Hand-over note: visit to the school rental firm

The firm lends robotics sets to secondary schools and wants a brick-built gantry ball sorter. Pupils build it, program it to pick up balls, read their colour and put them away, then take it apart. Each set goes through some 30 builds a year for three years, by many hands. We should plan for 5,000 sets a year.

What they need:
- It sorts their own 14 mm plastic balls of up to 2 g, and has places for at least 40. Rejected balls come back to the feed end.
- One ball takes no more than 12 s, even to the farthest place.
- With all its movements it stays within 1,000 x 400 mm of bench and 400 mm of height. One pupil carries it, so 2 kg at most.
- It runs on ordinary AA cells at 9 V for a 45-minute lesson. Cells must not come out without a screwdriver.
- A moving part that meets a hand pushes with no more than 15 N. One key stops everything, and it stays stopped until the program is started again.
- The model goes together by hand, without tools or glue.

It must join the elements they already own: 8 mm pitch, studs 4.8 mm across and 1.8 mm high, bricks 9.6 mm and plates 3.2 mm high, pin holes of 4.9 mm, and 4.8 mm cross axles.

The firm will pay about €350 a set. That only works if most of the tooling also earns its keep in other sets.

We are a moulder of construction-toy elements. Our presses take nothing much longer than 300 mm. Electronics are closed up by hand on one small bench, so every extra kind of case hurts.

The designer's answer:

## What one ball asks of the axes

A ball needs a cup, and the fingers need room around it. Cups of 16 mm at a pitch of 24 mm leave 8 mm between them. Four rows of eleven give 44 places on a field of 88 x 256 mm.

The carriage must reach from the outer row, at x = -56, to a return chute at x = 64. It gets 68.2 mm each way. The bridge must go from the feed gate at -90 to the last row at +313; its stroke is -93.5 to +318.5 mm.

At 176 mm/s the long way back takes 403 / 176 = 2.3 s. With the dips, reading and gripping, I estimate 9.8 s for the farthest ball.

A 2 g ball weighs 0.02 N. The real loads are the gantry's own weight, which I put at 7 to 10 N, and a pupil's hand.

## Long rails from short bricks

The rails are 656 mm long, over twice what the presses take. Two aluminium bars of 656 x 20 x 10 mm would do, but they weigh 0.71 kg, over a third of the limit, and serve no other set.

So each rail is built from 2x10 bricks, overlapped by 2x12 plates and topped with smooth tiles, on six posts a side at 96 mm. The brick joints lie 8 mm either side of a post, where bending is small. A 5 N wheel at mid-span gives 5 x 96 / 4 = 120 N mm, about 2 MPa in a brick. Four diagonal braces, each the long side of a 3-4-5 triangle, stop the frame from leaning lengthwise.

## The controller rides along

With the controller on the base, every motor and sensor lead would have to trail through 412 mm of travel. On the bridge, between two cross members, it needs no lead to the base, and the weight of its six cells helps to hold the bridge down.

Four tyred wheels carry the bridge. Two more, on upright axles, run against the rails' inner faces.

## Racks, and a bridge that can climb out of them

Driven tyres could slip and lose their place. A chain along each rail would need 2 x 576 / 6.4 = 180 links a side; a rack needs 18 pieces. A 20-tooth pinion runs at each side, and one shaft joins the two so that the bridge stays square.

The large servo gears its motor down 4 x 4 x 3 = 48:1. At an estimated 0.2 N m, and 64 mm of travel a turn, it gives 0.2 x 2π / 0.064 = 19.6 N. The flanks would then lift with 19.6 x tan 20° = 7.1 N, which the rear of the bridge does not weigh. The bridge needs about 1.5 N, so the controller limits this motor's current to 4 N.

## Light carriage, soft rods

The carriage slides on two acetal cross axles, 16 mm apart, with 192 mm free between the end blocks. Carriage and mast weigh up to 0.17 kg by estimate. If the ends only rest, each axle sags 0.85 x 192³ / (48 x 2,800 x 17) = 2.6 mm; if the sockets hold them rigid, a quarter of that.

Two motors on the carriage would add some 70 g and 40 % more sag. All motors therefore stay on the bridge, and gears that slide along cross shafts bring lift and grip to the carriage. Steel rods would hardly sag, but they are not elements of the system.

A loop of 77 links pulls the carriage. With its play drawn out it measures 77 x 6.45 = 496.65 mm on a path of 496.5 mm, so it has no tensioner. But 0.01 mm a link adds up to 0.77 mm, so the fit is not shown: the link's mould must be corrected on trial loops. Its medium motor gives 7.1 N running and 10.6 N stalled.

## Lifting without holding current

The mast must stay up while the cells last a lesson. A plain gear train could creep down unless it drew current; a worm holds by itself. A chain down both sides of the mast works as a rack between four 16-tooth gears. The worm turns one of them through an 8-tooth wheel.

One turn of the motor lifts 12.8 mm, which gives 52 mm/s and, after losses, about 14.5 N. The mast weighs about 1 N. Pushing down with 6 N would tip the bridge, so the controller stops at 3 N beyond the mast's weight.

## Three fingers and the 400 mm width

A sun gear swings three pairs of rubber fingers in on the ball until the motor's current rises, so backlash does not matter. A second worm holds the grip.

The lift motor lies in line with its shaft and sticks out on the near side. With the grip motor placed the same way on the far side, the machine would be about 420 mm wide. Turned along the rails and joined by a bevel pair, it stays inside the end posts.

## One ball at a time, with no fifth motor

A motor at the gate would need a lead to the base. Instead a finger presses a treadle: the rocker tips one ball over the ramps and holds off the next.

The return chute falls only 3.2 mm in 288 mm, or 0.6°. If a ball lingers, a finger presses the chute's paddle and tips it; it can swing by up to 12°.

## Moulds that other sets can share

At €350 a set the moulds must serve widely. One sloped brick makes the cups and both chutes, 362 times. Three axes use the same kind of medium motor, and both sensors the same rear case.

Bricks, beams and cases are injection-moulded ABS with 0.7° of draft. Studs grip with 0.04 mm of interference, 0.8 % of strain, which asks for moulds held to 0.01 mm. Pins, axles, gears and chain links are acetal, which runs dry on ABS. Tyres and fingers are TPE.

Bought in are the DC motors, the planetary gearboxes, light barriers, push switch, sockets, plugs, display, battery holder, cells, screws and steel pins. The cross chain is listed as one bought piece, but is 77 of our own links snapped into a loop.

## Leads

Six-core leads with latching plugs run to the controller. Only the colour sensor's lead moves much: it rises between the mast rods and stands as a free arch of about 215 mm, held by three clips.

## Building and service

Base, chutes and rails come first, then the bridge around its servo. The carriage's lift gear and grip worm rest on spigots until the long shafts are pushed through; flared sockets turn the axles into line. The colour sensor's plug must pass through the carriage before the cross chain is closed.

For new cells the bridge lifts off its rails. The servo's lead crosses under the cover and is pushed aside; two screws then free it.

## Verdict on each target

- **Balls and places:** met for 14 mm and 2 g (the fingers close from 24.6 mm until they meet) and for 44 places. Colour reading is to be tested. The return is to be tested: the chute falls only 0.6°, and it ends open about 50 mm above the bench, so a tray must stand there, which the model lacks.
- **12 s a ball:** 9.8 s by estimate; to be tested.
- **Bench and height:** met; about 884 x 362 mm of 1,000 x 400, and 341 mm of 400 with the mast up.
- **2 kg:** 1.75 kg by estimate; to be weighed.
- **45 minutes at 9 V:** to be tested. All four motors together draw 1.6 A, or 1.2 Ah if they run for the whole lesson, which alkaline AA cells hardly give at that drain. In the sorting cycle the motors run 15.2 s between them in 9.2 s: 0.66 A on average, or 0.65 Ah with 0.2 A for the electronics.
- **Cells behind screws:** met when new, by two tapping screws. Their threads in ABS are not shown to last three years of cell changes; if they strip, the bosses need metal inserts.
- **15 N:** met in a steady push for the bridge (4 N), the carriage (10.6 N) and the mast (about 5 N with its own weight), the first and last by current limit, which must stay when catches hold the bridge down, as it then no longer gives way. The gripper needs a limit too: if one finger alone is blocked, the motor's full 0.32 N m would give 28 N at its tip, 11.3 mm from the axle, and 40 N at its root, 8 mm from it. The controller must therefore limit it to 0.1 N m, whatever the pupils program, which would leave 0.1 / 0.008 = 12.5 N at the root; this limit is not in the model yet. Every push is to be tested at full speed, where the motor's momentum adds to it; an axis that exceeds 15 N must run slower.
- **Stop key:** met; it cuts both motor drivers until a new start.
- **No tools or glue in the build:** met, as long as the gripper head leaves our bench with its steel chain pin pressed in.
- **Joining the firm's elements:** met for pitch (8 mm), studs (4.8 x 1.8 mm), heights (9.6 and 3.2 mm) and holes (4.9 mm). Missed for axles: ours are 4.7 mm as made and our cross sockets 4.66 mm, so the firm's own 4.8 mm axles are 0.14 mm too thick for them, where we grip with 0.04 mm. Before release the sockets must open to 4.8 - 0.04 = 4.76 mm, and their lead-ins and the bore beside the wheel's socket have to be worked out anew to suit. Our own axles then hold by the flanks of their arms alone, and both kinds are to be tested in them.
- **90 builds:** to be tested on studs, pins and chain hooks.
- **Presses:** met; our longest pieces measure 255.8 mm of 300.
- **€350:** not costed; that must be done before release, with the moulds that only this set uses and the five kinds of case our bench has to close: controller, servo, medium motor and two sensors. The shared slope, motor and rear sensor case, the built-up rails and the motorless gate serve it.

One weak spot I do not accept, and safe carrying is missed by it. The bridge is held only by its weight, and can fall on a pupil who tilts the set while carrying it. Before release it needs a catch on each side that reaches under the rail from inside, clear of the posts, and opens by hand for new cells. It must stop the bridge before it rises 6.4 mm, the height of the wheel stops at the far end. How to hang it is still to be worked out: on the beam under a guide wheel it would reach 14 mm out from a pin with only 3.7 mm of beam to bear on, and half of a 10 N bridge would pull at that pin with 5 x (14 + 3.7) / 3.7 = 24 N. Only two studs hold the rail down at each post, so this is to be tested with worn bricks and the set turned over. The model still has the 4.66 mm sockets, and does not have the catches.

Two others stay open. The rods sag, and more so as acetal creeps, so finger height changes across the bridge; the lift must be corrected by the carriage's place, and gripping tested on aged rods. At lift 0 the fingers can hit the return chute, and only the program keeps them away; the controller itself must refuse to cross there below lift 18.

design.py (build123d, millimetres) builds the pieces and their assembly, and ends with product, the parts list, where each made piece names the folder of its shop programs. Its other words: bodies: what moves as one, the first standing still; joins: how the copies of a body hold; joints: a tree, each at 0 in the pose drawn; lifts_off: kept on by its weight, or free to be pulled out; stops: copies that meet at the end of a range; couples: gears, screws, belts and cables; followers: pushed along until they touch; springs: their two ends; cables: drawn only; order: each copy with the way it comes from, and how far; show: about six seconds of the product at work; limbs: a latch, tab or flap that bends as part of its piece; yearly: how many are made in a year; spec: the ratings, loads, sizes and flows of such a product; drives: what moves each axis; tools: tool points with their payload. Part 1 of 4:

FILE: design.py
"""Brick-built gantry ball sorter: x across the rails, y along them from the feed end, z up."""

import contextlib
import functools
import math

from build123d import *


# ---- Standard sizes of the building system
PITCH, HALF = 8.0, 4.0
PLAY = 0.2  # an element is this much shorter than its studs
BRICK, PLATE, BASE = 9.6, 3.2, 1.6
STUD_D, STUD_H = 4.8, 1.8
CLUTCH = 0.04  # interference of studs, friction pins and cross sockets: 0.8 % of strain, from moulds held to 0.01
WALL = (PITCH - PLAY - STUD_D + CLUTCH) / 2
ROOF, GRIP_H, MOUTH_R = 1.2, 2.0, 0.9
HOLE_D, HOLE_H = 4.9, 5.8  # pin hole, and its height in a holed brick
SEAT_D, SEAT_AT = 6.2, 3.1  # counterbore, and its floor from the middle of the beam
BEAM_W, BEAM_T, THIN_T = 7.4, 7.8, 3.8
STOUT_W = 8.3  # the longest beam and the spigot spacer fill only with thicker rims
AXLE_D, AXLE_ARM = 4.7, 1.8  # the 4.8 cross axle, less its running clearance
RUNNING = 0.2
PIN_PRESS = 0.025  # interference of steel pins
PIN_BORE, PIN_LIP, PIN_SLIT, SLIT_LONG = 3.0, 0.3, 1.0, 6.5
SPIGOT_OUT = 0.7  # a spigot that enters a counterbore
LEAD_IN = 0.3
DRAFT = 0.7
SHUT_OFF = 3.5  # the lean of a window's sides where cavity and core shut on each other
COVE, ROOT_COVE = 0.75, 0.5  # the radii inside, where walls of 1.5 meet each other and their roof, and at the root of a tube
MODULE, PRESSURE_ANGLE, GEAR_FACE, BROAD_FACE = 1.0, 20, 3.6, 6.0
GEAR_WEB, GEAR_RIM = 1.8, 1.5  # the largest gears are dished between hub and rim
ADDENDUM, DEDENDUM, BACKLASH = 0.75, 0.9, 0.2  # in modules: stub teeth leave a wall round the cross socket
RACK_PITCH, RACK_LINE = 3.2, 5.1  # ten teeth on four studs; their pitch line above the underside
LINK_PITCH, LINK_H, LINK_W, LINK_BAR = 2 * RACK_PITCH, 4.0, 7.8, 1.5
HOOK_CHEEK, BAR_CHEEK, HOOK_PLAY, HOOK_THROAT = 1.1, 0.8, 0.1, 1.3  # a hook springs 0.2 to take its bar
SLOPE_LOW, SLOPE_ANGLE = 2.0, 28
TYRE_D, TYRE_W, RIM_D = 24.0, 14.0, 16.0
BEAD_D, BEAD_W = 16.8, 2.6  # the rim's bead, which keeps the tyre on
KNEE = math.degrees(math.atan2(4, 3))  # the bend of an angled beam
BOTTOM, TOP = (Align.CENTER, Align.CENTER, Align.MIN), (Align.CENTER, Align.CENTER, Align.MAX)
X, Y, Z = Vector(1, 0, 0), Vector(0, 1, 0), Vector(0, 0, 1)
SIDES = (-1, 1)


def span(studs):
    return studs * PITCH - PLAY


def polar(radius, angle):
    return Vector(radius, 0).rotate(Axis.Z, angle)


def block(x0, x1, y0, y1, z0, z1):
    return Solid.make_box(x1 - x0, y1 - y0, z1 - z0, Plane((x0, y0, z0)))


def rod(d, start, way, length):
    return Solid.make_cylinder(d / 2, length, Plane(start, z_dir=way))


def drafted(d, start, way, length):
    """A boss or cored hole that widens from d as it goes."""
    return Solid.make_cone(d / 2, d / 2 + length * math.tan(math.radians(DRAFT + 0.3)), length, Plane(start, z_dir=way))


def rounded_end(room, radius, way=1):
    """A room with the edges of its upper or lower end rounded."""
    return room.fillet(radius, room.faces().sort_by(Axis.Z)[-(way > 0)].edges())


def cross(arm, across):
    with BuildSketch() as section:
        Rectangle(across + 1, arm)
        Rectangle(arm, across + 1)
        Circle(across / 2, mode=Mode.INTERSECT)
    return section.sketch


GRIP, GLIDE = cross(AXLE_ARM - CLUTCH, AXLE_D - CLUTCH), cross(AXLE_ARM + RUNNING, HOLE_D)


def crossed(start, way, length, section=GRIP):
    """The room of a cross socket, or the body of an axle."""
    way = Vector(way)
    return Solid.extrude((Plane(start, Y if way.X else X, way) * section).face(), way * length)


@functools.cache
def socket_mouth():
    """The lead-in of a cross socket, from z = 0 down: its flanks spread, and turn an axle into line."""
    depth, ease = 2 * LEAD_IN, LEAD_IN + 0.05
    with BuildPart() as room:
        for plane in (Plane.XZ, Plane.YZ):
            with BuildSketch(plane):
                wide = AXLE_ARM / 2 + LEAD_IN
                Polygon((-wide, 0), (ease - wide, -depth), (wide - ease, -depth), (wide, 0), align=None)
            extrude(amount=HALF, both=True)
        Cone(AXLE_D / 2 + LEAD_IN - ease, AXLE_D / 2 + LEAD_IN, depth, align=TOP, mode=Mode.INTERSECT)
    return room.part


def through_socket(low, high, section=GRIP):
    """The room of a cross socket along z, with a lead-in at each end."""
    return [crossed(Z * low, Z, high - low, section), Pos(Z=high) * socket_mouth(), Pos(Z=low) * Rot(X=180) * socket_mouth()]


@functools.cache
def hole_room(seats, cored):
    slope = math.tan(math.radians(DRAFT)) * cored
    r, seat = HOLE_D / 2, SEAT_D / 2
    half = lambda s: [(r + SEAT_AT * slope, s * SEAT_AT), (seat, s * SEAT_AT), (seat + 0.02, s * HALF)] if s in seats else [(r + HALF * slope, s * HALF)]
    with BuildPart() as room:
        with BuildSketch(Plane.YZ):
            Polygon((0, -HALF), *half(-1)[::-1], *[(r, 0)] * cored, *half(1), (0, HALF), align=None)
        revolve(axis=Axis.Z)
    return room.part


def pin_hole(at, way, seats=SIDES):
    """The room of a pin hole with its counterbores; along z, where the mould's halves core it, it is drafted from its middle."""
    return [Plane(at, Y if way.X else X, way).location * hole_room(tuple(seats), bool(way.Z))]


@functools.cache
def cored_socket():
    """A cross socket along z that grips over its middle and is drafted toward both mouths."""
    with BuildPart() as room:
        extrude(GRIP, amount=1.4, both=True)
        for s in SIDES:
            extrude(Pos(Z=s * 1.4) * GRIP, amount=HALF - 1.4, dir=Z * s, taper=-DRAFT)
    return room.part


# ---- Studded elements: length along x, underside on z = 0
def stud_grid(long, wide):
    return [Vector((i - (long - 1) / 2) * PITCH, (j - (wide - 1) / 2) * PITCH) for i in range(long) for j in range(wide)]


def studs(places, height):
    with BuildPart() as stud:
        Cylinder(STUD_D / 2, STUD_H, align=BOTTOM)
        chamfer(stud.edges().sort_by(Axis.Z)[-1], LEAD_IN)
    return [stud.part.moved(Pos(place + Z * height)) for place in places]


def clutch_post(d, top, bore=0):
    """A tube or peg under an element: straight where studs grip it, drafted above."""
    grow = (top - GRIP_H) * math.tan(math.radians(2 * DRAFT))
    with BuildPart() as part:
        with BuildSketch(Plane.XZ):
            inner = [(bore / 2 - grow, top), (bore / 2, GRIP_H), (bore / 2, 0)] if bore else [(0, top), (0, 0)]
            Polygon((d / 2, 0), (d / 2, GRIP_H), (d / 2 + grow, top), *inner, align=None)
        revolve(axis=Axis.Z)
    return part.part


def studded(long, wide, height, smooth=False, hole_at=None):
    depth, coved = height - ROOF, height > PLATE and wide > 1
    tube, peg = PITCH * math.sqrt(2) - STUD_D + CLUTCH, PITCH - STUD_D + CLUTCH
    with BuildPart() as part:
        with BuildSketch():
            Rectangle(span(long), span(wide))
        extrude(amount=height, taper=DRAFT)
        with BuildSketch() as mouth:
            Rectangle(span(long) - 2 * WALL, span(wide) - 2 * WALL)
            if coved:
                fillet(mouth.vertices(), MOUTH_R)
        extrude(amount=GRIP_H, mode=Mode.SUBTRACT)
        if height > PLATE and (long > 1 or hole_at is None):
            room = extrude(Pos(Z=GRIP_H) * mouth.sketch, amount=depth - GRIP_H, taper=DRAFT, mode=Mode.PRIVATE)
            add(rounded_end(room, COVE) if coved else room, mode=Mode.SUBTRACT)
        if long > 1:
            with GridLocations(PITCH, PITCH, long - 1, max(wide - 1, 1)):
                add(clutch_post(tube, depth + 0.5, STUD_D - RUNNING) if wide > 1 else clutch_post(peg, depth + 0.5))
        if coved:
            roof = part.faces().filter_by(Plane.XY).filter_by_position(Axis.Z, depth - 0.1, depth + 0.1).sort_by(SortBy.AREA)
            fillet([edge for wire in (*roof[-1].inner_wires(), *(face.outer_wire() for face in roof[:-1])) for edge in wire.edges()], ROOT_COVE)
        if hole_at is not None:
            if long > 1:
                with BuildSketch(Plane.XZ):
                    with Locations((hole_at, HOLE_H)):
                        Circle(BEAM_W / 2 - 0.3)
                        Trapezoid(BEAM_W - 0.6, depth - HOLE_H + 0.5, 91, align=(Align.CENTER, Align.MIN))
                extrude(amount=HALF - 1, both=True)
            add(pin_hole((hole_at, 0, HOLE_H), Y), mode=Mode.SUBTRACT)
        if not smooth:
            add(studs(stud_grid(long, wide), height))
    return part.part


BASE_STUDS = 32


def make_baseplate():
    with BuildPart() as part:
        with BuildSketch():
            RectangleRounded(span(BASE_STUDS), span(BASE_STUDS), 2)
        extrude(amount=BASE)
        add(studs(stud_grid(BASE_STUDS, BASE_STUDS), BASE))
    return part.part


def make_slope():
    """1 x 1, falling toward +x."""
    side, inner = span(1), span(1) / 2 - WALL
    rise = side * math.tan(math.radians(SLOPE_ANGLE))
    with BuildPart() as part:
        with BuildSketch():
            Rectangle(side, side)
        extrude(amount=BRICK, taper=DRAFT)
        split(bisect_by=Plane((side / 2, 0, SLOPE_LOW), z_dir=(rise, 0, side)), keep=Keep.BOTTOM)
        with BuildSketch(Plane.XZ):
            Polygon((-inner, 0), (inner, 0), (inner, STUD_H + 0.05), (-inner, PLATE), align=None)
        extrude(amount=inner, both=True, mode=Mode.SUBTRACT)
    return part.part


def make_ramp():
    """1 x 4 brick whose two studs at +x are sloped away."""
    end, rise = span(4) / 2, BRICK - PLATE
    with BuildPart() as room:
        with BuildSketch(Plane.XY.offset(GRIP_H)):
            Rectangle(span(4) - 2 * WALL, span(1) - 2 * WALL)
        extrude(amount=BRICK - ROOF - GRIP_H, taper=DRAFT)
        split(bisect_by=Plane((end, 0, PLATE - WALL), z_dir=(rise, 0, end)), keep=Keep.BOTTOM)
        Box(span(4) - 2 * WALL, span(1) - 2 * WALL, GRIP_H, align=BOTTOM)
    with BuildPart() as part:
        with BuildSketch():
            Rectangle(span(4), span(1))
        extrude(amount=BRICK, taper=DRAFT)
        add(room.part, mode=Mode.SUBTRACT)
        with GridLocations(PITCH, PITCH, 3, 1):
            add(clutch_post(PITCH - STUD_D + CLUTCH, BRICK - 0.5))
        split(bisect_by=Plane((end, 0, PLATE), z_dir=(rise, 0, end)), keep=Keep.BOTTOM)
        add(studs(stud_grid(4, 1)[:2], BRICK))
    return part.part


def make_rack():
    lean = math.tan(math.radians(PRESSURE_ANGLE))
    root, tip, half = RACK_LINE - MODULE, RACK_LINE + ADDENDUM * MODULE, RACK_PITCH / 4 - 0.05
    low, high = half + lean * (RACK_LINE - root), half - lean * (tip - RACK_LINE)
    with BuildPart() as part:
        add(studded(4, 1, PLATE, smooth=True))
        with Locations((0, 0, PLATE)):
            Box(span(4) - PLAY, span(1) - PLAY, root - PLATE, align=BOTTOM)
        with BuildSketch(Plane.XZ):
            with GridLocations(RACK_PITCH, 1, 10, 1):
                Polygon((-low, root), (low, root), (high, tip), (-high, tip), align=None)
        extrude(amount=(span(1) - PLAY) / 2, both=True)
    return part.part


def make_rail_tile():
    with BuildPart() as part:
        add(studded(6, 1, PLATE, smooth=True))
        with BuildSketch(Plane.YZ):
            with Locations((0, PLATE - 0.6)):
                Circle(STUD_D / 2)
            with Locations((0, PLATE - 0.5)):
                Rectangle(PITCH, PITCH, align=(Align.CENTER, Align.MAX), mode=Mode.SUBTRACT)
        extrude(amount=span(6) / 2 - PLAY, both=True)
    return part.part


def make_jumper():
    """1 x 3 plate with two studs, half a pitch off the grid."""
    with BuildPart() as part:
        add([studded(3, 1, PLATE, smooth=True), *studs(stud_grid(2, 1), PLATE)])
    return part.part


LIFTER_FRONT, LIFTER_CREST, LIFTER_HEEL = (3.4, 3.8), (-7.5, 4.6), (-9.8, 1.0)  # y and z of its profile; at rest the crest lies 1.2 under the balls' path


def make_lifter():
    """1 x 3. One ball waits on its slope; its back is centred on the rocker's pivot, and holds off the next ball while it rises."""
    front, heel, inner = LIFTER_FRONT[0], LIFTER_HEEL[0], span(3) - 2 * WALL
    with BuildPart() as part:
        with BuildSketch(Plane.YZ):
            Polygon((heel, 0), (front, 0), LIFTER_FRONT, LIFTER_CREST, LIFTER_HEEL, align=None)
        extrude(amount=span(3) / 2, both=True)
        with BuildSketch():
            Rectangle(span(3), span(3))
        extrude(amount=BRICK, taper=DRAFT, mode=Mode.INTERSECT)
        Box(inner, span(1) - 2 * WALL, GRIP_H, align=BOTTOM, mode=Mode.SUBTRACT)
        with GridLocations(PITCH, PITCH, 2, 1):
            add(clutch_post(PITCH - STUD_D + CLUTCH, GRIP_H + 0.3))
        with BuildSketch():
            with Locations((0, LIFTER_CREST[0] + 1.9)):
                Rectangle(inner, PLATE)
        extrude(amount=PLATE, taper=5, mode=Mode.SUBTRACT)
    return part.part


def make_stud_bush():
    """A round brick that stands on an axle."""
    with BuildPart() as part:
        with BuildSketch():
            Circle(BEAM_W / 2)
        extrude(amount=PITCH, taper=DRAFT)
        add(crossed((0, 0, 0), Z, HALF + 2), mode=Mode.SUBTRACT)
        add(studs(stud_grid(1, 1), PITCH))
    return part.part


BRACE_OFFSET = 1.6  # makes the brace the long side of a 3-4-5 triangle
STUDDED = {  # studs long and wide, height, smooth, place of the hole
    **{f"Brick {w}x{n}": (n, w, BRICK, False, None) for w, n in ((1, 2), (1, 3), (1, 10), (2, 4), (2, 10))},
    **{f"Plate {w}x{n}": (n, w, PLATE, False, None) for w, n in ((1, 2), (1, 3), (1, 10), (1, 12), (2, 2), (2, 3), (2, 4), (2, 6), (2, 12), (2, 14), (2, 16), (4, 4))},
    **{f"Tile {w}x{n}": (n, w, PLATE, True, None) for w, n in ((1, 2), (1, 4), (1, 6), (2, 2), (2, 6))},
    "Holed brick 1x1": (1, 1, BRICK, False, 0),
    "Holed brick 1x2": (2, 1, BRICK, False, 0),
    "Leg foot": (2, 1, BRICK + PLATE / 2, False, None),  # brings the feed chute's leg to the floor
    "Brace foot": (2, 1, BRICK, False, BRACE_OFFSET),
}


def make_brick_1x2():
    return studded(*STUDDED["Brick 1x2"])


def make_brick_1x3():
    return studded(*STUDDED["Brick 1x3"])


def make_brick_1x10():
    return studded(*STUDDED["Brick 1x10"])


def make_brick_2x4():
    return studded(*STUDDED["Brick 2x4"])


def make_brick_2x10():
    return studded(*STUDDED["Brick 2x10"])


def make_plate_1x2():
    return studded(*STUDDED["Plate 1x2"])


def make_plate_1x3():
    return studded(*STUDDED["Plate 1x3"])


def make_plate_1x10():
    return studded(*STUDDED["Plate 1x10"])


def make_plate_1x12():
    return studded(*STUDDED["Plate 1x12"])


def make_plate_2x2():
    return studded(*STUDDED["Plate 2x2"])


def make_plate_2x3():
    return studded(*STUDDED["Plate 2x3"])


def make_plate_2x4():
    return studded(*STUDDED["Plate 2x4"])


def make_plate_2x6():
    return studded(*STUDDED["Plate 2x6"])


def make_plate_2x12():
    return studded(*STUDDED["Plate 2x12"])


def make_plate_2x14():
    return studded(*STUDDED["Plate 2x14"])


def make_plate_2x16():
    return studded(*STUDDED["Plate 2x16"])


def make_plate_4x4():
    return studded(*STUDDED["Plate 4x4"])


def make_tile_1x2():
    return studded(*STUDDED["Tile 1x2"])


def make_tile_1x4():
    return studded(*STUDDED["Tile 1x4"])


def make_tile_1x6():
    return studded(*STUDDED["Tile 1x6"])


def make_tile_2x2():
    return studded(*STUDDED["Tile 2x2"])


def make_tile_2x6():
    return studded(*STUDDED["Tile 2x6"])


def make_holed_brick_1x1():
    return studded(*STUDDED["Holed brick 1x1"])


def make_holed_brick_1x2():
    return studded(*STUDDED["Holed brick 1x2"])


def make_leg_foot():
    return studded(*STUDDED["Leg foot"])


def make_brace_foot():
    return studded(*STUDDED["Brace foot"])


# ---- Beams and connectors: flat in the xy plane, written as rows of cells from the origin up
# o: pin hole through the flat, +: cross socket, s: stud seat, |: stud seat drawn out along y; x, y: pin holes across it; X, Y: cross sockets across it
STUD_SLOT = 0.4  # one round seat places a row of studs; the others grip by their flanks and take up the error of pitch
WAYS = {"o": Z, "+": Z, "s": Z, "|": Z, "x": X, "X": X, "y": Y, "Y": Y}
BEAMS = {
    **{f"Beam {n}": "o" * n for n in (2, 3, 4, 5, 7, 8, 9, 13, 15)},
    "L beam 2x4": "ooo+ o",
    "L beam 2x6": "oooooo o",
    "L beam 3x5": "ooooo o o",
    "L beam 3x9": "ooooooooo o o",
    "Front cross member": "o" * 20 + " o",
    "Rear cross member": "o" * 15 + " o",
    "Cradle": "oyooyoooo x.......x x.......x",
    "U link 3": "ooo o.o o.o",
    "U link 5": "ooooo o...o o...o",
    "L link": "oooo o",
    "T beam": "ooo .o. .o.",
    "T cheek": "oo+ .o. .o.",
    "Frame 5x7": "oyoyoyo x.....x x.....x x.....x oyoyoyo",
    "H frame": "ooo .x. .x. .x. o+o",
    "Socket beam": "+o+",
    "Block 2x3": "++ oo ++",
    "Block 3x3": "yoy ooo yoy",
    "Cross block": "YoY",
    "Cross beam": "oyyyo",
    "Link block": "yoyo",
    "Motor tower": "ooooooooo o.o o.o o.o ooo o.o ooo",
    "Gear cheek": ".o .o .o .o..o ooooo ....+",
    "Striker arm": "|oooo s |",
    "Finger lever": "++",
}


def cells(rows):
    return {(i, j): kind for j, row in enumerate(rows.split()) for i, kind in enumerate(row) if kind != "."}


def open_sides(grid, i, j):
    """The sides from which a core reaches the hole across this cell."""
    way = WAYS[grid[i, j]]
    return [s for s in SIDES if not any((i + s * way.X * k, j + s * way.Y * k) in grid for k in range(1, 12))]


@functools.cache
def core_out():
    """The waisted pocket between two holes of a beam."""
    with BuildPart() as room:
        with BuildSketch(Plane.XY.offset(1)):
            Rectangle(3.6, BEAM_W - 2.2)
            with GridLocations(PITCH, 1, 2, 1):
                Circle(HOLE_D / 2 + 0.95, mode=Mode.SUBTRACT)
        extrude(amount=SEAT_AT - 1)
        with BuildSketch(Plane.XY.offset(SEAT_AT)):
            Rectangle(6, BEAM_W - 2.2)
        extrude(amount=1, taper=-2)
    return room.part


@functools.cache
def dimple_room():
    with BuildPart() as room:
        with BuildSketch(Plane.XY.offset(SEAT_AT - HALF)):
            Rectangle(3.2, BEAM_W - 2.2)
            with GridLocations(PITCH, 1, 2, 1):
                Circle(SEAT_D / 2 + 0.4, mode=Mode.SUBTRACT)
        extrude(amount=1.2)
    return room.part


def dimple(at, way, along):
    """The shallow waisted pocket between two pin holes in the face of a case."""
    return Plane(at, along, way).location * dimple_room()


def stud_seat(slot):
    """The room for a stud in the underside of a beam: round, or so much longer along y."""
    with BuildPart() as room:
        with BuildSketch(Plane.XY.offset(-HALF)):
            SlotCenterToCenter(slot, STUD_D - CLUTCH, rotation=90) if slot else Circle((STUD_D - CLUTCH) / 2)
        extrude(amount=GRIP_H + 0.2)
    return room.part


def liftarm(rows, thick=BEAM_T, wide=BEAM_W):
    grid = cells(rows)
    pairs = [(a, b) for a in grid for b in ((a[0] + 1, a[1]), (a[0], a[1] + 1)) if b in grid]
    middle = lambda a, b: Pos((a[0] + b[0]) * HALF, (a[1] + b[1]) * HALF) * Rot(Z=90 * (b[1] - a[1]))
    filled = [(i, j) for i, j in grid if {(i + 1, j), (i, j + 1), (i + 1, j + 1)} <= set(grid)]
    with BuildPart() as part:
        with BuildSketch():
            with Locations([middle(a, b) for a, b in pairs]):
                Rectangle(PITCH, wide)
            for i, j in filled:
                with Locations((i * PITCH + HALF, j * PITCH + HALF)):
                    Rectangle(HALF, HALF)
            for (i, j), kind in grid.items():
                with Locations((i * PITCH, j * PITCH)):
                    Circle(wide / 2) if WAYS[kind] == Z else Rectangle(wide, wide)
            for (i, j), kind in grid.items():
                for s in set(SIDES) - set(open_sides(grid, i, j)) if kind in "xy" else ():
                    with Locations(Vector(i, j) * PITCH + WAYS[kind] * s * (SEAT_AT + 0.5)):
                        Rectangle(1.1, SEAT_D - 0.6, rotation=90 * (kind == "y"), mode=Mode.SUBTRACT)
        extrude(amount=thick / 2, both=True, taper=DRAFT)
        rooms = []
        for (i, j), kind in grid.items():
            at, way = Vector(i, j) * PITCH, WAYS[kind]
            if kind in "+XY":
                rooms.append(Pos(at) * cored_socket() if kind == "+" else crossed(at - way * HALF, way, PITCH))
            elif kind in "s|":
                rooms += [Pos(at) * stud_seat(STUD_SLOT * (kind == "|")), drafted(HALF, at, -Z, HALF), drafted(HALF, at, Z, HALF)]
            else:
                rooms += pin_hole(at, way, SIDES if kind == "o" else open_sides(grid, i, j))
        rooms += [drafted(2.4, Vector(i + 0.5, j + 0.5) * PITCH + Z * s * 0.6, Z * s, HALF) for i, j in filled for s in SIDES]
        if not filled:
            rooms += [middle(a, b) * Rot(X=flip) * core_out() for a, b in pairs if grid[a] + grid[b] == "oo" for flip in (0, 180)]
        add(rooms, mode=Mode.SUBTRACT)
    return part.part


def make_beam_2():
    return liftarm(BEAMS["Beam 2"])


def make_beam_3():
    return liftarm(BEAMS["Beam 3"])


def make_beam_4():
    return liftarm(BEAMS["Beam 4"])


def make_beam_5():
    return liftarm(BEAMS["Beam 5"])


def make_beam_7():
    return liftarm(BEAMS["Beam 7"])


def make_beam_8():
    return liftarm(BEAMS["Beam 8"])


def make_beam_9():
    return liftarm(BEAMS["Beam 9"])


def make_beam_13():
    return liftarm(BEAMS["Beam 13"])


def make_beam_15():
    return liftarm(BEAMS["Beam 15"])


def make_l_beam_2x4():
    return liftarm(BEAMS["L beam 2x4"])


def make_l_beam_2x6():
    return liftarm(BEAMS["L beam 2x6"])


def make_l_beam_3x5():
    return liftarm(BEAMS["L beam 3x5"])


def make_l_beam_3x9():
    return liftarm(BEAMS["L beam 3x9"])


def make_front_cross_member():
    return liftarm(BEAMS["Front cross member"], wide=STOUT_W)


def make_rear_cross_member():
    return liftarm(BEAMS["Rear cross member"])


def make_cradle():
    return liftarm(BEAMS["Cradle"])


def make_u_link_3():
    return liftarm(BEAMS["U link 3"])


def make_u_link_5():
    return liftarm(BEAMS["U link 5"])


def make_l_link():
    return liftarm(BEAMS["L link"])


def make_t_beam():
    return liftarm(BEAMS["T beam"])


def make_t_cheek():
    return liftarm(BEAMS["T cheek"])


def make_frame_5x7():
    return liftarm(BEAMS["Frame 5x7"])


def make_h_frame():
    return liftarm(BEAMS["H frame"])


def make_socket_beam():
    return liftarm(BEAMS["Socket beam"], THIN_T)


def make_block_2x3():
    return liftarm(BEAMS["Block 2x3"])


def make_block_3x3():
    return liftarm(BEAMS["Block 3x3"])


def make_cross_block():
    with BuildPart() as part:
        add(liftarm(BEAMS["Cross block"]))
        for s in SIDES:
            with BuildSketch(Plane.XY.offset(s * SEAT_AT)):
                with Locations([(PITCH + i * (PITCH - 1), 0) for i in SIDES]):
                    Rectangle(1.2, HOLE_D)
            extrude(amount=s, mode=Mode.SUBTRACT)
    return part.part


def make_cross_beam():
    return liftarm(BEAMS["Cross beam"])


def make_link_block():
    return liftarm(BEAMS["Link block"])


def make_motor_tower():
    return liftarm(BEAMS["Motor tower"])


WHEEL_EAR_AT, WHEEL_EAR_W = Vector(3, 2, 1) * PITCH, 6.0


def make_gear_cheek():
    """Carries the lift's worm; its ear carries the worm wheel's axle, right beside the wheel."""
    (x, y, z), r, root = WHEEL_EAR_AT, BEAM_W / 2 - 0.1, WHEEL_EAR_AT.Y + PITCH + HALF
    with BuildPart() as ear:
        with BuildSketch(Plane.YZ.offset(x)):
            Polygon((y - r - 0.1, 0), (root, 0), (root, BEAM_T / 2), (y + r * 0.6, z + r * 0.8), (y - r, z), align=None)
            with Locations((y, z)):
                Circle(r)
        extrude(amount=HALF, both=True)
        with BuildSketch():
            with Locations((x, y)):
                Rectangle(WHEEL_EAR_W, 4 * PITCH)
        extrude(amount=2 * PITCH, taper=DRAFT, mode=Mode.INTERSECT)
    with BuildPart() as part:
        add([liftarm(BEAMS["Gear cheek"], wide=BEAM_T), ear.part])  # it fills only with thicker rims
        with BuildSketch():
            with Locations((x + 0.7, y + PITCH + 0.7)):
                Rectangle(PITCH, PITCH)
        extrude(amount=BEAM_T / 2, both=True, taper=DRAFT)
        add(rod(HOLE_D, WHEEL_EAR_AT - X * HALF, X, PITCH), mode=Mode.SUBTRACT)
        add([drafted(3.2, (x, y + k * PITCH, HALF + 0.3), -Z, 2 * PITCH) for k in (0, 1)], mode=Mode.SUBTRACT)
    return part.part


def make_striker_arm():
    return liftarm(BEAMS["Striker arm"])


def make_finger_lever():
    return liftarm(BEAMS["Finger lever"], THIN_T)


BENT_HOLES = [polar(PITCH * k, 180 + KNEE) for k in (2, 1)] + [X * PITCH * k for k in range(7)]


def make_bent_beam():
    """The knee at the origin; the long arm, along +x, ends in a cross socket."""
    between = [Pos((a + b) / 2) * Rot(Z=math.degrees(math.atan2(b.Y - a.Y, b.X - a.X))) for a, b in zip(BENT_HOLES, BENT_HOLES[1:])]
    with BuildPart() as part:
        with BuildSketch():
            with Locations(between):
                Rectangle(PITCH, BEAM_W)
            with Locations(BENT_HOLES):
                Circle(BEAM_W / 2)
        extrude(amount=BEAM_T / 2, both=True, taper=DRAFT)
        add([room for at in BENT_HOLES[:-1] for room in pin_hole(at, Z)], mode=Mode.SUBTRACT)
        add([place * Rot(X=flip) * core_out() for place in between[:-1] for flip in (0, 180)], mode=Mode.SUBTRACT)
        add(Pos(BENT_HOLES[-1]) * cored_socket(), mode=Mode.SUBTRACT)
    return part.part


def barrel(at, way):
    """The round boss of a connector, about a pin hole."""
    return rod(BEAM_W, Vector(at) - way * BEAM_T / 2, way, BEAM_T)


TUBE_D = 7.2


def make_axle_joiner():
    """A tube along x with a cross socket at each end and a pin hole through its middle."""
    with BuildPart() as part:
        Cylinder(TUBE_D / 2, span(3), rotation=(0, 90, 0))
        add([drafted(BEAM_W + 0.2, Z * s * BEAM_T / 2, -Z * s, BEAM_T / 2) for s in SIDES])
        add([*pin_hole((0, 0, 0), Z), *(crossed(X * s * HALF, X * s, PITCH) for s in SIDES)], mode=Mode.SUBTRACT)
    return part.part


def make_rod_socket():
    """A pin hole at the origin, and a tube along +x whose end takes an axle."""
    length = span(3) - BEAM_T / 2
    with BuildPart() as part:
        add(rod(TUBE_D, (0, 0, 0), X, length))
        add([drafted(BEAM_W + 0.2, Z * s * BEAM_T / 2, -Z * s, BEAM_T / 2) for s in SIDES])
        add([*pin_hole((0, 0, 0), Z), crossed(X * (PITCH + HALF), X, PITCH)], mode=Mode.SUBTRACT)
        add([drafted(HALF, X * PITCH + Z * s * 0.6, Z * s, HALF) for s in SIDES], mode=Mode.SUBTRACT)
    return part.part


def make_end_post():
    """A pin hole along z at the origin, and one along y two pitches further along x."""
    far = X * 2 * PITCH
    with BuildPart() as part:
        add([rod(TUBE_D - 0.6, (0, 0, 0), X, 2 * PITCH), barrel(far, Y)])
        add([drafted(BEAM_W + 0.2, Z * s * BEAM_T / 2, -Z * s, BEAM_T / 2) for s in SIDES])
        add([*pin_hole((0, 0, 0), Z), *pin_hole(far, Y)], mode=Mode.SUBTRACT)
        add([drafted(HALF - 0.6, X * PITCH + Y * s * 0.6, Y * s, HALF) for s in SIDES], mode=Mode.SUBTRACT)
    return part.part


ROCKER_TILT = 17.8  # at rest, with its corner on the floor
YOKE_HOLES = [Vector(), polar(PITCH, ROCKER_TILT - 90)]


def make_lifter_yoke():
    """Two pins along z lock it to the rocker; its bar takes the lifter's two axles, which stand along y."""
    with BuildPart() as part:
        with BuildSketch():
            SlotCenterPoint(YOKE_HOLES[1] / 2, YOKE_HOLES[1], BEAM_W)
            with Locations((0, HALF)):
                Rectangle(BEAM_W - 1, PITCH)
        extrude(amount=BEAM_T / 2, both=True, taper=DRAFT)
        with BuildSketch():
            with Locations((0, PITCH)):
                Rectangle(BEAM_T, BEAM_W)
        extrude(amount=span(3) / 2, both=True, taper=DRAFT)
        add([room for at in YOKE_HOLES for room in pin_hole(at, Z)], mode=Mode.SUBTRACT)
        add([*(crossed((0, HALF + 1.5, s * PITCH), Y, PITCH) for s in SIDES), drafted(HALF + 0.5, Y * (HALF + 0.5), Y, PITCH)], mode=Mode.SUBTRACT)
    return part.part


def make_pin_joiner():
    """A tube along z for two pins; their lips snap into the window at its middle."""
    with BuildPart() as part:
        Cylinder(BEAM_W / 2 + 0.2, span(2), rotation=(0, 0, 45))
        add([Pos(Z=s * HALF) * hole_room((s,), False) for s in SIDES], mode=Mode.SUBTRACT)
        Box(SEAT_D - 0.6, PITCH + 1, 2 * (HALF - SEAT_AT), mode=Mode.SUBTRACT)
    return part.part


def make_spacer():
    with BuildPart() as part:
        with BuildSketch():
            Circle(BEAM_W / 2)
        extrude(amount=BEAM_T / 2, both=True, taper=DRAFT)
        add(pin_hole((0, 0, 0), Z), mode=Mode.SUBTRACT)
    return part.part


def make_spigot_spacer():
    """Its spigot, at -z, sits in a beam's counterbore, and its own counterbore carries a gear until the shaft is pushed through."""
    with BuildPart() as part:
        with BuildSketch():
            Circle(STOUT_W / 2)
        extrude(amount=HALF, both=True, taper=DRAFT)
        add(rod(COLLAR_D, -Z * HALF, -Z, SPIGOT_OUT))
        add([*pin_hole((0, 0, 0), Z, (1,)), rod(HOLE_D + 0.1, -Z * HALF, -Z, SPIGOT_OUT)], mode=Mode.SUBTRACT)
    return part.part


def make_finger():
    """Rubber double connector: cross sockets at the origin and a pitch along x."""
    with BuildPart() as part:
        with BuildSketch():
            with Locations((HALF, 0)):
                SlotCenterToCenter(PITCH, BEAM_W)
                with GridLocations(1, BEAM_W + 4.4, 1, 2):
                    Circle(3, mode=Mode.SUBTRACT)
        extrude(amount=BEAM_T / 2, both=True)
        add([crossed((x, 0, -HALF), Z, PITCH) for x in (0, PITCH)], mode=Mode.SUBTRACT)
    return part.part


# ---- Pins, axles and bushes: along z
COLLAR_D, COLLAR_T = SEAT_D - RUNNING, 2 * (HALF - SEAT_AT) - RUNNING


def pin_shank(layers):
    """A friction fit from z = 0 up, hollow, its last layer slit. Each half has a lip, ramped both ways, that is the hole's own circle set outward:
    it fades toward the slit, and passes the hole when the halves close."""
    r, crest, end = (HOLE_D + CLUTCH) / 2, HOLE_D / 2, layers * PITCH - PLAY / 2
    seat = layers * PITCH - HALF + SEAT_AT
    with BuildPart() as lip:
        with BuildSketch(Plane.YZ):
            Polygon((crest - PIN_LIP, seat), (crest, seat + PIN_LIP), (crest - PIN_LIP - 0.15, end), (crest - 2 * PIN_LIP, end), (crest - 2 * PIN_LIP, seat), align=None)
        revolve(axis=Axis.Z)
    with BuildPart() as part:
        with BuildSketch(Plane.YZ):
            Polygon((PIN_BORE / 2 - 0.25, 0), (r, 0), (r, end - LEAD_IN), (r - 0.1, end), (PIN_BORE / 2, end), align=None)
        revolve(axis=Axis.Z)
        with GridLocations(2 * PIN_LIP, 1, 2, 1):
            add(lip.part)
        add(block(-PIN_SLIT / 2, PIN_SLIT / 2, -HALF, HALF, end - SLIT_LONG, end + 1), mode=Mode.SUBTRACT)
    return part.part


def pin(layers):
    """The collar at z = 0, one layer below it and the others above."""
    with BuildPart() as part:
        Cylinder(COLLAR_D / 2, COLLAR_T)
        Cylinder(PIN_BORE / 2 + 0.3, COLLAR_T, mode=Mode.SUBTRACT)
        add([pin_shank(layers - 1), Rot(Y=180) * pin_shank(1)])
    return part.part


def make_pin():
    return pin(2)


def make_pin_3():
    return pin(3)


def make_pin_4():
    return pin(4)


def make_pivot_pin():
    """A friction pin below the collar, a smooth journal above."""
    with BuildPart() as part:
        Cylinder((HOLE_D - RUNNING) / 2, PITCH - PLAY, align=BOTTOM)
        chamfer(part.edges().sort_by(Axis.Z)[-1], LEAD_IN)
        add(drafted(PIN_BORE - 0.5, (0, 0, 0), Z, PITCH), mode=Mode.SUBTRACT)
        add([Rot(Y=180) * pin_shank(1), rod(COLLAR_D, -Z * COLLAR_T / 2, Z, COLLAR_T) - rod(PIN_BORE, -Z, Z, 2)])
    return part.part


def axle(length, head=False):
    """Centred; the head, at +z, sinks into a counterbore."""
    r, end = AXLE_D / 2, span(length) / 2
    with BuildPart() as part:
        with BuildSketch(Plane.XZ):
            Polygon((0, -end), (r - 0.5, -end), (r, 0.5 - end), (r, end - 0.5), (r - 0.5, end), (0, end), align=None)
        revolve(axis=Axis.Z)
        add(crossed((0, 0, -end), Z, 2 * end, cross(AXLE_ARM, 2 * AXLE_D)), mode=Mode.INTERSECT)
        if head:
            add(rod(COLLAR_D, Z * (end - 0.7), Z, 0.9))
    return part.part


AXLES = {**{f"Axle {n}": (n, False) for n in (2, 3, 4, 5, 16, 19, 25, 32)}, **{f"Stop axle {n}": (n, True) for n in (3, 4, 5, 7)}}


def make_axle_2():
    return axle(*AXLES["Axle 2"])


def make_axle_3():
    return axle(*AXLES["Axle 3"])


def make_axle_4():
    return axle(*AXLES["Axle 4"])


def make_axle_5():
    return axle(*AXLES["Axle 5"])


def make_axle_16():
    return axle(*AXLES["Axle 16"])


def make_axle_19():
    return axle(*AXLES["Axle 19"])


def make_axle_25():
    return axle(*AXLES["Axle 25"])


def make_axle_32():
    return axle(*AXLES["Axle 32"])


def make_stop_axle_3():
    return axle(*AXLES["Stop axle 3"])


def make_stop_axle_4():
    return axle(*AXLES["Stop axle 4"])


def make_stop_axle_5():
    return axle(*AXLES["Stop axle 5"])


def make_stop_axle_7():
    return axle(*AXLES["Stop axle 7"])


def make_axle_pin():
    """A friction pin below the collar, an axle above."""
    with BuildPart() as part:
        add([Rot(Y=180) * pin_shank(1), rod(COLLAR_D, -Z * COLLAR_T / 2, Z, COLLAR_T / 2), Pos(Z=HALF - PLAY) * axle(1)])
    return part.part


def make_stud_pin():
    with BuildPart() as part:
        add([Rot(Y=180) * pin_shank(1), rod(COLLAR_D, -Z * COLLAR_T / 2, Z, COLLAR_T), *studs(stud_grid(1, 1), COLLAR_T / 2)])
    return part.part


LEAD_D, LEAD_W = 1.6, 7.0
CLIP_WALL = 1.2
CLIP_AT = PLAY / 2 + CLIP_WALL + LEAD_D / 2  # the lead's middle above the beam


def make_lead_clip():
    """A friction pin, and a jaw that pinches a flat lead which runs along y"""
    reach, floor, gap = LEAD_W / 2 + CLIP_WALL, PLAY / 2 + CLIP_WALL, LEAD_D - 0.1
    with BuildPart() as part:
        with BuildSketch(Plane.XZ):
            with Locations((0, PLAY / 2)):
                RectangleRounded(2 * reach, 2 * CLIP_WALL + gap, 0.5, align=(Align.CENTER, Align.MIN))
            Polygon((-LEAD_W / 2, floor), (reach, floor), (reach, floor + gap + LEAD_IN), (LEAD_W / 2 + LEAD_IN, floor + gap - LEAD_IN), (LEAD_W / 2, floor + gap),
                    (-LEAD_W / 2, floor + gap), align=None, mode=Mode.SUBTRACT)
        extrude(amount=COLLAR_D / 2, both=True)
        add([Rot(Y=180) * pin_shank(1), rod(COLLAR_D - RUNNING, -Z * COLLAR_T / 2, Z, (COLLAR_T + PLAY) / 2)])
    return part.part


def make_rod_guide():
    """An eye about y for a mast rod, whose side keeps the mast chain in mesh with a corner gear; a pin below it, a neck and a double pin above."""
    with BuildPart() as part:
        with BuildSketch(Plane.XZ):
            RectangleRounded(2 * (CHAIN_X - PITCH - LINK_H / 2 - RUNNING), BEAM_W, 1)
        extrude(amount=BEAM_W / 2, both=True, taper=DRAFT)
        chamfer([edge for face in part.faces().filter_by(Plane.XZ) for edge in face.edges()], 2 * LEAD_IN)
        add(rod(COLLAR_D, -Z * (HALF + COLLAR_T / 2), Z, 2 * PITCH + COLLAR_T))
        add([Pos(Z=-HALF) * Rot(Y=180) * pin_shank(1), Pos(Z=PITCH + HALF) * pin_shank(2)])
        add([*(drafted(HOLE_D, (0, 0, 0), Y * s, HALF) for s in SIDES), drafted(PIN_BORE - 0.9, Z * HALF, Z, PITCH + 1)], mode=Mode.SUBTRACT)
    return part.part


def bush(layers):
    r, end = BEAM_W / 2, span(layers) / 2
    with BuildPart() as part:
        with BuildSketch(Plane.XZ):
            Polygon((0, -end), (r, -end), (r, 1.1 - end), (r - 0.5, 1.6 - end), (r - 0.5, end - 1.6), (r, end - 1.1), (r, end), (0, end), align=None)
        revolve(axis=Axis.Z)
        add(through_socket(-end, end), mode=Mode.SUBTRACT)
    return part.part


def make_bush():
    return bush(1)


def make_half_bush():
    return bush(0.5)


# ---- Gears and wheels: about z, centred, a tooth on +x
def tooth_outline(teeth, module=MODULE):
    pitch = module * teeth / 2
    base, root, tip = pitch * math.cos(math.radians(PRESSURE_ANGLE)), pitch - DEDENDUM * module, pitch + ADDENDUM * module
    involute = lambda r: math.tan(a := math.acos(min(base / r, 1))) - a
    half = lambda r: math.degrees((math.pi / 2 - BACKLASH) / teeth + involute(pitch) - involute(r))
    start = max(base, root)
    with BuildSketch() as outline:
        with BuildLine():
            for k in range(teeth):
                at = lambda r, angle: polar(r, k * 360 / teeth + angle)
                for s in SIDES:
                    ThreePointArc(*(at(r, s * half(r)) for r in (start, (start + tip) / 2, tip)))
                    if root < start:
                        Line(at(root, s * half(start)), at(start, s * half(start)))
                Line(at(tip, -half(tip)), at(tip, half(tip)))
                Line(at(root, half(start)), at(root, 360 / teeth - half(start)))
        make_face()
    return outline.sketch


def gear(teeth, face=GEAR_FACE, section=GRIP, module=MODULE, phase=0, spigot=0.0):
    root, end = module * (teeth / 2 - DEDENDUM), BEAM_T / 2 + spigot
    with BuildPart() as part:
        extrude(Pos(Z=-face / 2) * Rot(Z=phase) * tooth_outline(teeth, module), amount=face, dir=Z)
        for s in SIDES if teeth >= 24 else ():
            add(drafted(2 * (root - GEAR_RIM), Z * s * GEAR_WEB / 2, Z * s, face), mode=Mode.SUBTRACT)
        if face < BEAM_T:
            Cylinder(BEAM_W / 2 - 0.1, BEAM_T)
        if teeth >= 16:
            with PolarLocations((root + BEAM_W / 2) / 2 - 0.3, 4, 45):
                Cylinder((root - BEAM_W / 2) / 2 - 0.6, BEAM_T, mode=Mode.SUBTRACT)
        if spigot:
            Cylinder(COLLAR_D / 2, 2 * end)
        add(through_socket(-end, end, section), mode=Mode.SUBTRACT)
    return part.part


FINGER_TEETH = 9  # a multiple of three sets the fingers alike


def make_gear_8():
    return gear(8, BEAM_T)


def make_sliding_gear_8():
    return gear(8, BEAM_T, GLIDE)


def make_finger_gear():
    return gear(FINGER_TEETH, BEAM_T, module=PITCH / FINGER_TEETH)


def make_gear_12():
    return gear(12, BROAD_FACE)


def make_gear_16():
    return gear(16)


def make_gear_20():
    return gear(20)


def make_pinion_20():
    return gear(20, BROAD_FACE)


def make_gear_24():
    return gear(24, phase=180 / 24)


def make_sliding_gear_24():
    return gear(24, section=GLIDE, spigot=SPIGOT_OUT)


BEVEL_TEETH, BEVEL_INNER = 12, 0.68


def make_bevel_gear():
    """A mitre gear whose cone has its apex at the origin; teeth and hub lie along +z."""
    pitch = MODULE * BEVEL_TEETH / 2
    flank = ((pitch - 1.3, 0.9), (pitch, 0.66), (pitch + 1.1, 0.3))  # radius and half thickness at the outer end
    outline = [Vector(r, s * h, pitch).rotate(Axis.Z, k * 360 / BEVEL_TEETH) for k in range(BEVEL_TEETH) for s in SIDES for r, h in flank[::-s]]
    with BuildPart() as part:
        add(Solid.make_loft([Wire.make_polygon([p * share for p in outline]) for share in (BEVEL_INNER, 1)], ruled=True))
        add(drafted(BEAM_W - 0.4, Z * (PITCH + BEAM_T / 2), -Z, PITCH + BEAM_T / 2 - pitch))
        add(through_socket(pitch * BEVEL_INNER, PITCH + BEAM_T / 2), mode=Mode.SUBTRACT)
    return part.part


WORM_ROOT, WORM_TIP, WORM_LEAD, WORM_GROOVE = 3.15, 4.7, math.pi * MODULE, 1.7  # the groove's width at the pitch radius
SLIDING_WORM_LONG = 2 * PITCH - BEAM_W - RUNNING  # fills the gap between its two beams


def worm(section, long=BEAM_T, spigot=0.0):
    """Single start, right-handed; the thread crosses +x at z = 0."""
    flank = lambda r, s: (r, s * (WORM_GROOVE / 2 + (r - HALF) * math.tan(math.radians(PRESSURE_ANGLE))))
    with BuildPart() as turn:
        with BuildSketch(Plane.XZ):
            Polygon(flank(WORM_ROOT, -1), flank(WORM_TIP + 0.2, -1), flank(WORM_TIP + 0.2, 1), flank(WORM_ROOT, 1), align=None)
        sweep(path=Edge.make_helix(WORM_LEAD, WORM_LEAD, WORM_ROOT), is_frenet=True)
    with BuildPart() as part:
        Cylinder(WORM_TIP, long, rotation=(0, 0, 45))
        for k in range(-2, 2):
            add(Pos(Z=k * WORM_LEAD) * Rot(Z=180) * turn.part, mode=Mode.SUBTRACT)
        if spigot:
            Cylinder(COLLAR_D / 2, long + 2 * spigot)
        add(through_socket(-long / 2 - spigot, long / 2 + spigot, section), mode=Mode.SUBTRACT)
    return part.part


def make_worm():
    return worm(GRIP)


def make_sliding_worm():
    """Its spigots rest in the counterbores of its two beams until the shaft is pushed through."""
    return worm(GLIDE, SLIDING_WORM_LONG, SPIGOT_OUT - RUNNING)


def make_wheel():
    spokes, rim, corner = 8, 1.5, 0.6
    with BuildPart() as part:
        add([drafted(RIM_D - 0.2, Z * s * TYRE_W / 2, -Z * s, TYRE_W / 2) for s in SIDES])
        Cylinder(BEAD_D / 2, BEAD_W)
        with BuildSketch(Plane.XY.offset(1)) as sectors:
            Circle(RIM_D / 2 - rim)
            Circle(BEAM_W / 2 - 0.3, mode=Mode.SUBTRACT)
            with PolarLocations(RIM_D / 4, spokes):
                Rectangle(RIM_D / 2, 1.2, mode=Mode.SUBTRACT)
            fillet(sectors.vertices(), corner)
        pockets = Part([rounded_end(pocket, corner - 0.1, -1) for pocket in extrude(amount=PITCH, taper=-DRAFT, mode=Mode.PRIVATE).solids()])
        add([drafted(BEAM_W - 0.8, Z * s * span(2) / 2, -Z * s, 1) for s in SIDES])
        add([pockets, mirror(pockets, Plane.XY, mode=Mode.PRIVATE), cored_socket()], mode=Mode.SUBTRACT)
        add([drafted(HOLE_D - 0.1, Z * s * (HALF - 1), Z * s, PITCH) for s in SIDES], mode=Mode.SUBTRACT)
    return part.part


def make_tyre():
    treads = 20
    with BuildPart() as part:
        Cylinder(TYRE_D / 2, TYRE_W)
        chamfer(part.edges().filter_by(GeomType.CIRCLE), 0.8)
        Cylinder((RIM_D - 2 * CLUTCH) / 2, TYRE_W, mode=Mode.SUBTRACT)
        Cylinder((BEAD_D - 2 * CLUTCH) / 2, BEAD_W + RUNNING, mode=Mode.SUBTRACT)
        for s in SIDES:
            with BuildSketch(Plane.XY.offset(s * 1.5)):
                with PolarLocations(TYRE_D / 2, treads, s * 90 / treads):
                    Rectangle(1, 0.8)
            extrude(amount=s * TYRE_W / 2, mode=Mode.SUBTRACT)
    return part.part


# ---- Chains
def hook_mouth(width):
    """The way into a hook, from -y: it narrows to less than the bar."""
    throat = HOOK_THROAT / 2
    with BuildPart() as room:
        with BuildSketch():
            Polygon((throat, 0), (-throat, 0), (-throat, -1), (-throat - LEAD_IN, -LINK_H / 2 - 0.1), (throat + LEAD_IN, -LINK_H / 2 - 0.1), (throat, -1), align=None)
        extrude(amount=width / 2, both=True)
    return room.part


def make_link():
    """Along +x: its own bar at the origin, its hooks a pitch further on, open toward -y."""
    outer, step = LINK_W / 2, LINK_H / 2 + 0.3
    inner = outer - HOOK_CHEEK - HOOK_PLAY
    with BuildPart() as part:
        with BuildSketch():
            with Locations((LINK_PITCH / 2, 0)):
                SlotCenterToCenter(LINK_PITCH, LINK_H)
        extrude(amount=outer, both=True)
        with BuildSketch(Plane.XZ):
            Rectangle(2 * step, LINK_W)
            Rectangle(2 * step, 2 * inner, mode=Mode.SUBTRACT)
            Rectangle(4 * LINK_PITCH, 2 * (inner - BAR_CHEEK))
            with Locations((LINK_PITCH, 0)):
                Rectangle(2 * step, 2 * (outer - HOOK_CHEEK))
        extrude(amount=LINK_H, both=True, mode=Mode.SUBTRACT)
        with Locations((LINK_PITCH, 0)):
            Cylinder((LINK_BAR + HOOK_PLAY) / 2, LINK_W, mode=Mode.SUBTRACT)
            add(hook_mouth(LINK_W), mode=Mode.SUBTRACT)
        Cylinder(LINK_BAR / 2, LINK_W)
    return part.part


def chain_radius(teeth, pitch=LINK_PITCH):
    return pitch / 2 / math.sin(2 * math.pi / teeth)


def links_along(bars):
    return [Pos(a) * Rot(Z=math.degrees(math.atan2(b.Y - a.Y, b.X - a.X))) for a, b in zip(bars, bars[1:])]


SPROCKET_X, SPROCKET_TEETH, LOWER_LINKS, UPPER_LINKS = 108, 20, 34, 33
CROSS_LINKS = LOWER_LINKS + UPPER_LINKS + SPROCKET_TEETH // 2
CROSS_RADIUS = chain_radius(SPROCKET_TEETH, LINK_PITCH + HOOK_PLAY / 2)  # pulled taut, each bar lies at the far side of its hook

def make_cross_chain():
    """The loop across the bridge. With all their play drawn out its links measure 496.6 on a path of 496.5."""
    step = 720 / SPROCKET_TEETH
    right = [X * SPROCKET_X + polar(CROSS_RADIUS, step * (k + 0.25) - 90) for k in range(SPROCKET_TEETH // 4 + 1)]
    left = [Vector(-p.X, p.Y) for p in right[::-1]]
    run = lambda a, b, links: [a + (b - a) * k / links for k in range(1, links)]
    bars = right + run(right[-1], left[0], UPPER_LINKS) + left + run(left[-1], right[0], LOWER_LINKS)
    link = make_link()
    with BuildPart() as part:
        add([place * link for place in links_along(bars + bars[:1])])
        add([rod(LINK_BAR + 0.5, p + Z * s * LINK_W / 2, -Z * s, HOOK_CHEEK + BAR_CHEEK / 2) for p in bars for s in SIDES])
    return part.part


DOG_DROP = CROSS_RADIUS - PITCH
DOG_W, DOG_CORNER = 2 * PITCH - BEAM_W - RUNNING, 0.5  # its flank lies along the side of the carriage's frame, which keeps it from turning on its pin


def make_chain_dog():
    """A pin hole along z; its arm reaches over the lower run, a pitch toward -y, and its tooth passes right through one link."""
    with BuildPart() as part:
        with BuildSketch():
            RectangleRounded(DOG_W, BEAM_W, DOG_CORNER)
        extrude(amount=BEAM_T / 2, both=True, taper=DRAFT)
        add(block(-2.3, 2.3, -PITCH - 1.6, -3, 0, 2.6))
        with BuildSketch():
            with Locations((0, -PITCH)):
                Rectangle(4.6, 3.2)
        extrude(amount=-DOG_DROP - LINK_H, taper=DRAFT)
        add(pin_hole((0, 0, 0), Z), mode=Mode.SUBTRACT)
    return part.part


# ---- Gripper
FINGER_ANGLES, POST_ANGLES = (0, 120, 240), (60, 180, 300)
HEAD_D, DISC_D = 23.0, 24.0
CHAIN_X = 15.8  # the mast chain's runs, either side of the mast
MAST_TEETH, MAST_RISE, MAST_LINKS = 24, 23 * PITCH, 27  # top gear, its height above the foot's pins, links down each side


def mast_bars():
    """The bars of the mast chain about the foot's middle pin, from one end over the top gear to the other."""
    r, bow = chain_radius(MAST_TEETH), 8
    down = [Vector(r, MAST_RISE)]
    for k in range(1, MAST_LINKS + 1):
        x = CHAIN_X - (CHAIN_X - r) * max(1 - k / bow, 0) ** 1.5
        down.append(Vector(x, down[-1].Y - math.sqrt(LINK_PITCH**2 - (x - down[-1].X) ** 2)))
    over = [Y * MAST_RISE + polar(r, 180 - 720 / MAST_TEETH * k) for k in range(1, MAST_TEETH // 4)]
    return [Vector(-p.X, p.Y) for p in down[::-1]] + over + down


ANCHOR_Z = 2 * PITCH + mast_bars()[0].Y
SHOULDER_Z = ANCHOR_Z - LINK_H / 2 - 0.5


def gripper_holes(thick):
    running = [Vector(), *(polar(PITCH, a) for a in FINGER_ANGLES)]
    return [*(drafted(HOLE_D, p, Z * s, thick) for p in running for s in SIDES), *(Pos(polar(PITCH, a)) * cored_socket() for a in POST_ANGLES)]


def make_gripper_head():
    """Carries the gripper's axles; its two tabs hang on the foot's pins and hold the ends of the chain: a steel pin the driven run, a hook the other."""
    tab, tongue = 2 * PITCH, GEAR_FACE
    with BuildPart() as part:
        with BuildSketch():
            Rectangle(2 * tab + BEAM_T, BEAM_T)
            with Locations((0, PITCH)):
                SlotCenterToCenter(2 * PITCH, BEAM_W, rotation=90)
        extrude(amount=BEAM_T / 2, both=True, taper=DRAFT)
        add([drafted(HEAD_D, Z * s * BEAM_T / 2, -Z * s, BEAM_T / 2) for s in SIDES])
        with BuildSketch(Plane.XY.offset(BEAM_T / 2)):
            with GridLocations(2 * tab, 1, 2, 1):
                Rectangle(BEAM_T - 0.2, BEAM_T - 0.2)
        extrude(amount=SHOULDER_Z - BEAM_T / 2, taper=DRAFT - 0.1)
        with BuildSketch(Plane.XY.offset(SHOULDER_Z)):
            with GridLocations(2 * CHAIN_X, 1, 2, 1):
                Rectangle(LINK_H, tongue)
        extrude(amount=ANCHOR_Z + LINK_H / 2 - SHOULDER_Z, taper=DRAFT)
        add([*gripper_holes(HALF), *(drafted(HOLE_D, Y * tab, Z * s, HALF) for s in SIDES)], mode=Mode.SUBTRACT)
        add([rod(HOLE_D, (s * tab, -HALF, z), Y, PITCH) for s in SIDES for z in (0, PITCH)], mode=Mode.SUBTRACT)
        add([room for s in SIDES for room in pin_hole((s * tab, 0, tab), Y)], mode=Mode.SUBTRACT)
        add([rod(2.6, (s * tab, -HALF, (tab + HOLE_D / 2 + SHOULDER_Z) / 2), Y, PITCH) for s in SIDES], mode=Mode.SUBTRACT)
        add([rod(LINK_BAR + (HOOK_PLAY if s > 0 else -PIN_PRESS), (s * CHAIN_X, -HALF, ANCHOR_Z), Y, PITCH) for s in SIDES], mode=Mode.SUBTRACT)
        add(Plane((CHAIN_X, 0, ANCHOR_Z), -Z, Y) * hook_mouth(PITCH), mode=Mode.SUBTRACT)
    return part.part


def make_gripper_disc():
    r, t = DISC_D / 2, THIN_T / 2
    with BuildPart() as part:
        with BuildSketch(Plane.XZ):
            Polygon((0, -t), (r - 0.5, -t), (r, -t + 0.9), (r, t - 0.9), (r - 0.5, t), (0, t), align=None)
        revolve(axis=Axis.Z)
        add(gripper_holes(t), mode=Mode.SUBTRACT)
    return part.part


# ---- Motors and sensors: the face at z = 0, the case along -z, the lug toward -y
CASE, CASE_R, CASE_WALL = span(3), 2.5, 1.5
SCREW_AT = [Vector(s * PITCH, s * PITCH) for s in SIDES]
PILOT_D, CLEAR_D, SINK_D, BOSS_D, SCREW_GRIP = 1.7, 2.4, 4.5, 4.4, 2.0  # for 2.2 tapping screws
MOTOR_NOSE, MOTOR_BODY, MOTOR_LONG, TAIL = 24.0, 54.0, 68.0, 19.0
SENSOR_NOSE, SENSOR_LONG = 16.0, 40.0
MOTOR_LUG, SENSOR_LUG = [(0, -2 * PITCH, -z) for z in (4, 12, 20)], [(0, -2 * PITCH, -z) for z in (20, 28, 36)]
CAN_D, CAN_LONG, GEARBOX_LONG, EAR_T, ROTOR_D, OUTPUT_D, OUTPUT_FLAT = 15.5, 23.0, 10.0, 1.5, 1.5, 3.0, 2.5
SLEEVE_D, DISC_AT = 7.0, -50.5
JACK_W, JACK_H, JACK_LONG = 13.0, 11.5, 12.0  # six-way modular socket
PLUG_W, PLUG_H, PLUG_IN, PLUG_OUT, PLUG_Z = 9.6, 6.6, 10.0, 3.0, 4.8
SMALL_BOARD_T, BOARD_SET = 1.0, 2.0  # thickness, and how far the socket overhangs its board
JACK_LIP, JACK_PLAY, LATCH_W, LATCH_H = 1.2, 0.15, 3.4, 2.5  # the case's lip in front of a socket, the play round it, and the slot for the plug's latch
MOTOR_PANELS, SENSOR_PANELS = ([0], 15.0, 0.7), ([90, 270], 17.0, 1.7)  # their sides, width and height
ENCODER_SLOTS = 12


def pilot(at, way, depth=9):
    """The cored hole of a tapping screw, from its mouth."""
    return drafted(PILOT_D - 0.2, at + way * depth, -way, depth)


def cup(split_at, end, panels):
    """The outside of a case half, from the joint to its end, with raised panels on top or at both sides."""
    way, depth, (angles, wide, proud) = math.copysign(1, end - split_at), abs(end - split_at), panels
    with BuildPart() as panel:
        with BuildSketch(Plane.XY.offset(split_at)):
            with Locations((0, CASE / 2 + proud)):
                Rectangle(wide, proud + 1, align=(Align.CENTER, Align.MAX))
        extrude(amount=way * (depth - 3), taper=DRAFT)
        fillet(panel.faces().sort_by(Axis.Z)[-(way > 0)].edges().filter_by(Axis.Y), 2)
    with BuildPart() as part:
        with BuildSketch(Plane.XY.offset(split_at)):
            RectangleRounded(CASE, CASE, CASE_R)
        extrude(amount=way * depth, taper=DRAFT)
        chamfer(part.faces().sort_by(Axis.Z)[-(way > 0)].edges(), 0.6)
        add([Rot(Z=angle) * panel.part for angle in angles])
    return part.part


def cup_room(split_at, end, size=CASE):
    with BuildPart() as room:
        with BuildSketch(Plane.XY.offset(split_at)):
            RectangleRounded(size - 2 * CASE_WALL, size - 2 * CASE_WALL, CASE_R - CASE_WALL + 0.3)
        extrude(amount=end - split_at, taper=DRAFT)
    return room.part


def lug(split_at, end, holes):
    with BuildPart() as part:
        with BuildSketch(Plane.XY.offset(split_at)):
            with Locations((0, -2 * PITCH + 0.4)):
                RectangleRounded(BEAM_T, PITCH + 0.8, 0.4)
        extrude(amount=end - split_at, taper=DRAFT - 0.1)
        add([room for at in holes for room in pin_hole(at, X)], mode=Mode.SUBTRACT)
    return part.part


def nose(length, panels, ear=0.0):
    """A front case half with two sunk screws."""
    with BuildPart() as part:
        add(cup(-length, 0, panels))
        add(cup_room(-length, -CASE_WALL), mode=Mode.SUBTRACT)
        for at in SCREW_AT:
            add(drafted(SINK_D + 1.6, at + Z * (ear - length), Z, length - ear - 1))
            add([rod(CLEAR_D, at - Z * length, Z, length), drafted(SINK_D - 0.1, at + Z * (ear + SCREW_GRIP - length), Z, length)], mode=Mode.SUBTRACT)
    return part.part


def sensor_nose():
    """Two slots lie in the front edge of each side cover."""
    with BuildPart() as part:
        add(nose(SENSOR_NOSE, SENSOR_PANELS))
        with BuildSketch(Plane.XY.offset(-4.5)):
            with GridLocations(CASE + 0.2, 6.4, 2, 2):
                Rectangle(0.8, 5)
        extrude(amount=4.5, taper=-DRAFT, mode=Mode.SUBTRACT)
    return part.part


def back(split_at, end, panels, lip=0.0):
    """A rear case half with the two screw bosses."""
    with BuildPart() as part:
        add(cup(split_at, end - lip, panels))
        add(cup_room(split_at, end + CASE_WALL), mode=Mode.SUBTRACT)
        for at in SCREW_AT:
            with BuildSketch(Plane.XY.offset(split_at)):
                with Locations(at * 1.04):
                    RectangleRounded(BOSS_D + 0.4, BOSS_D + 0.4, 1.8)
            extrude(amount=end + 1 - split_at, taper=-DRAFT)
            add(pilot(at + Z * split_at, -Z), mode=Mode.SUBTRACT)
    return part.part
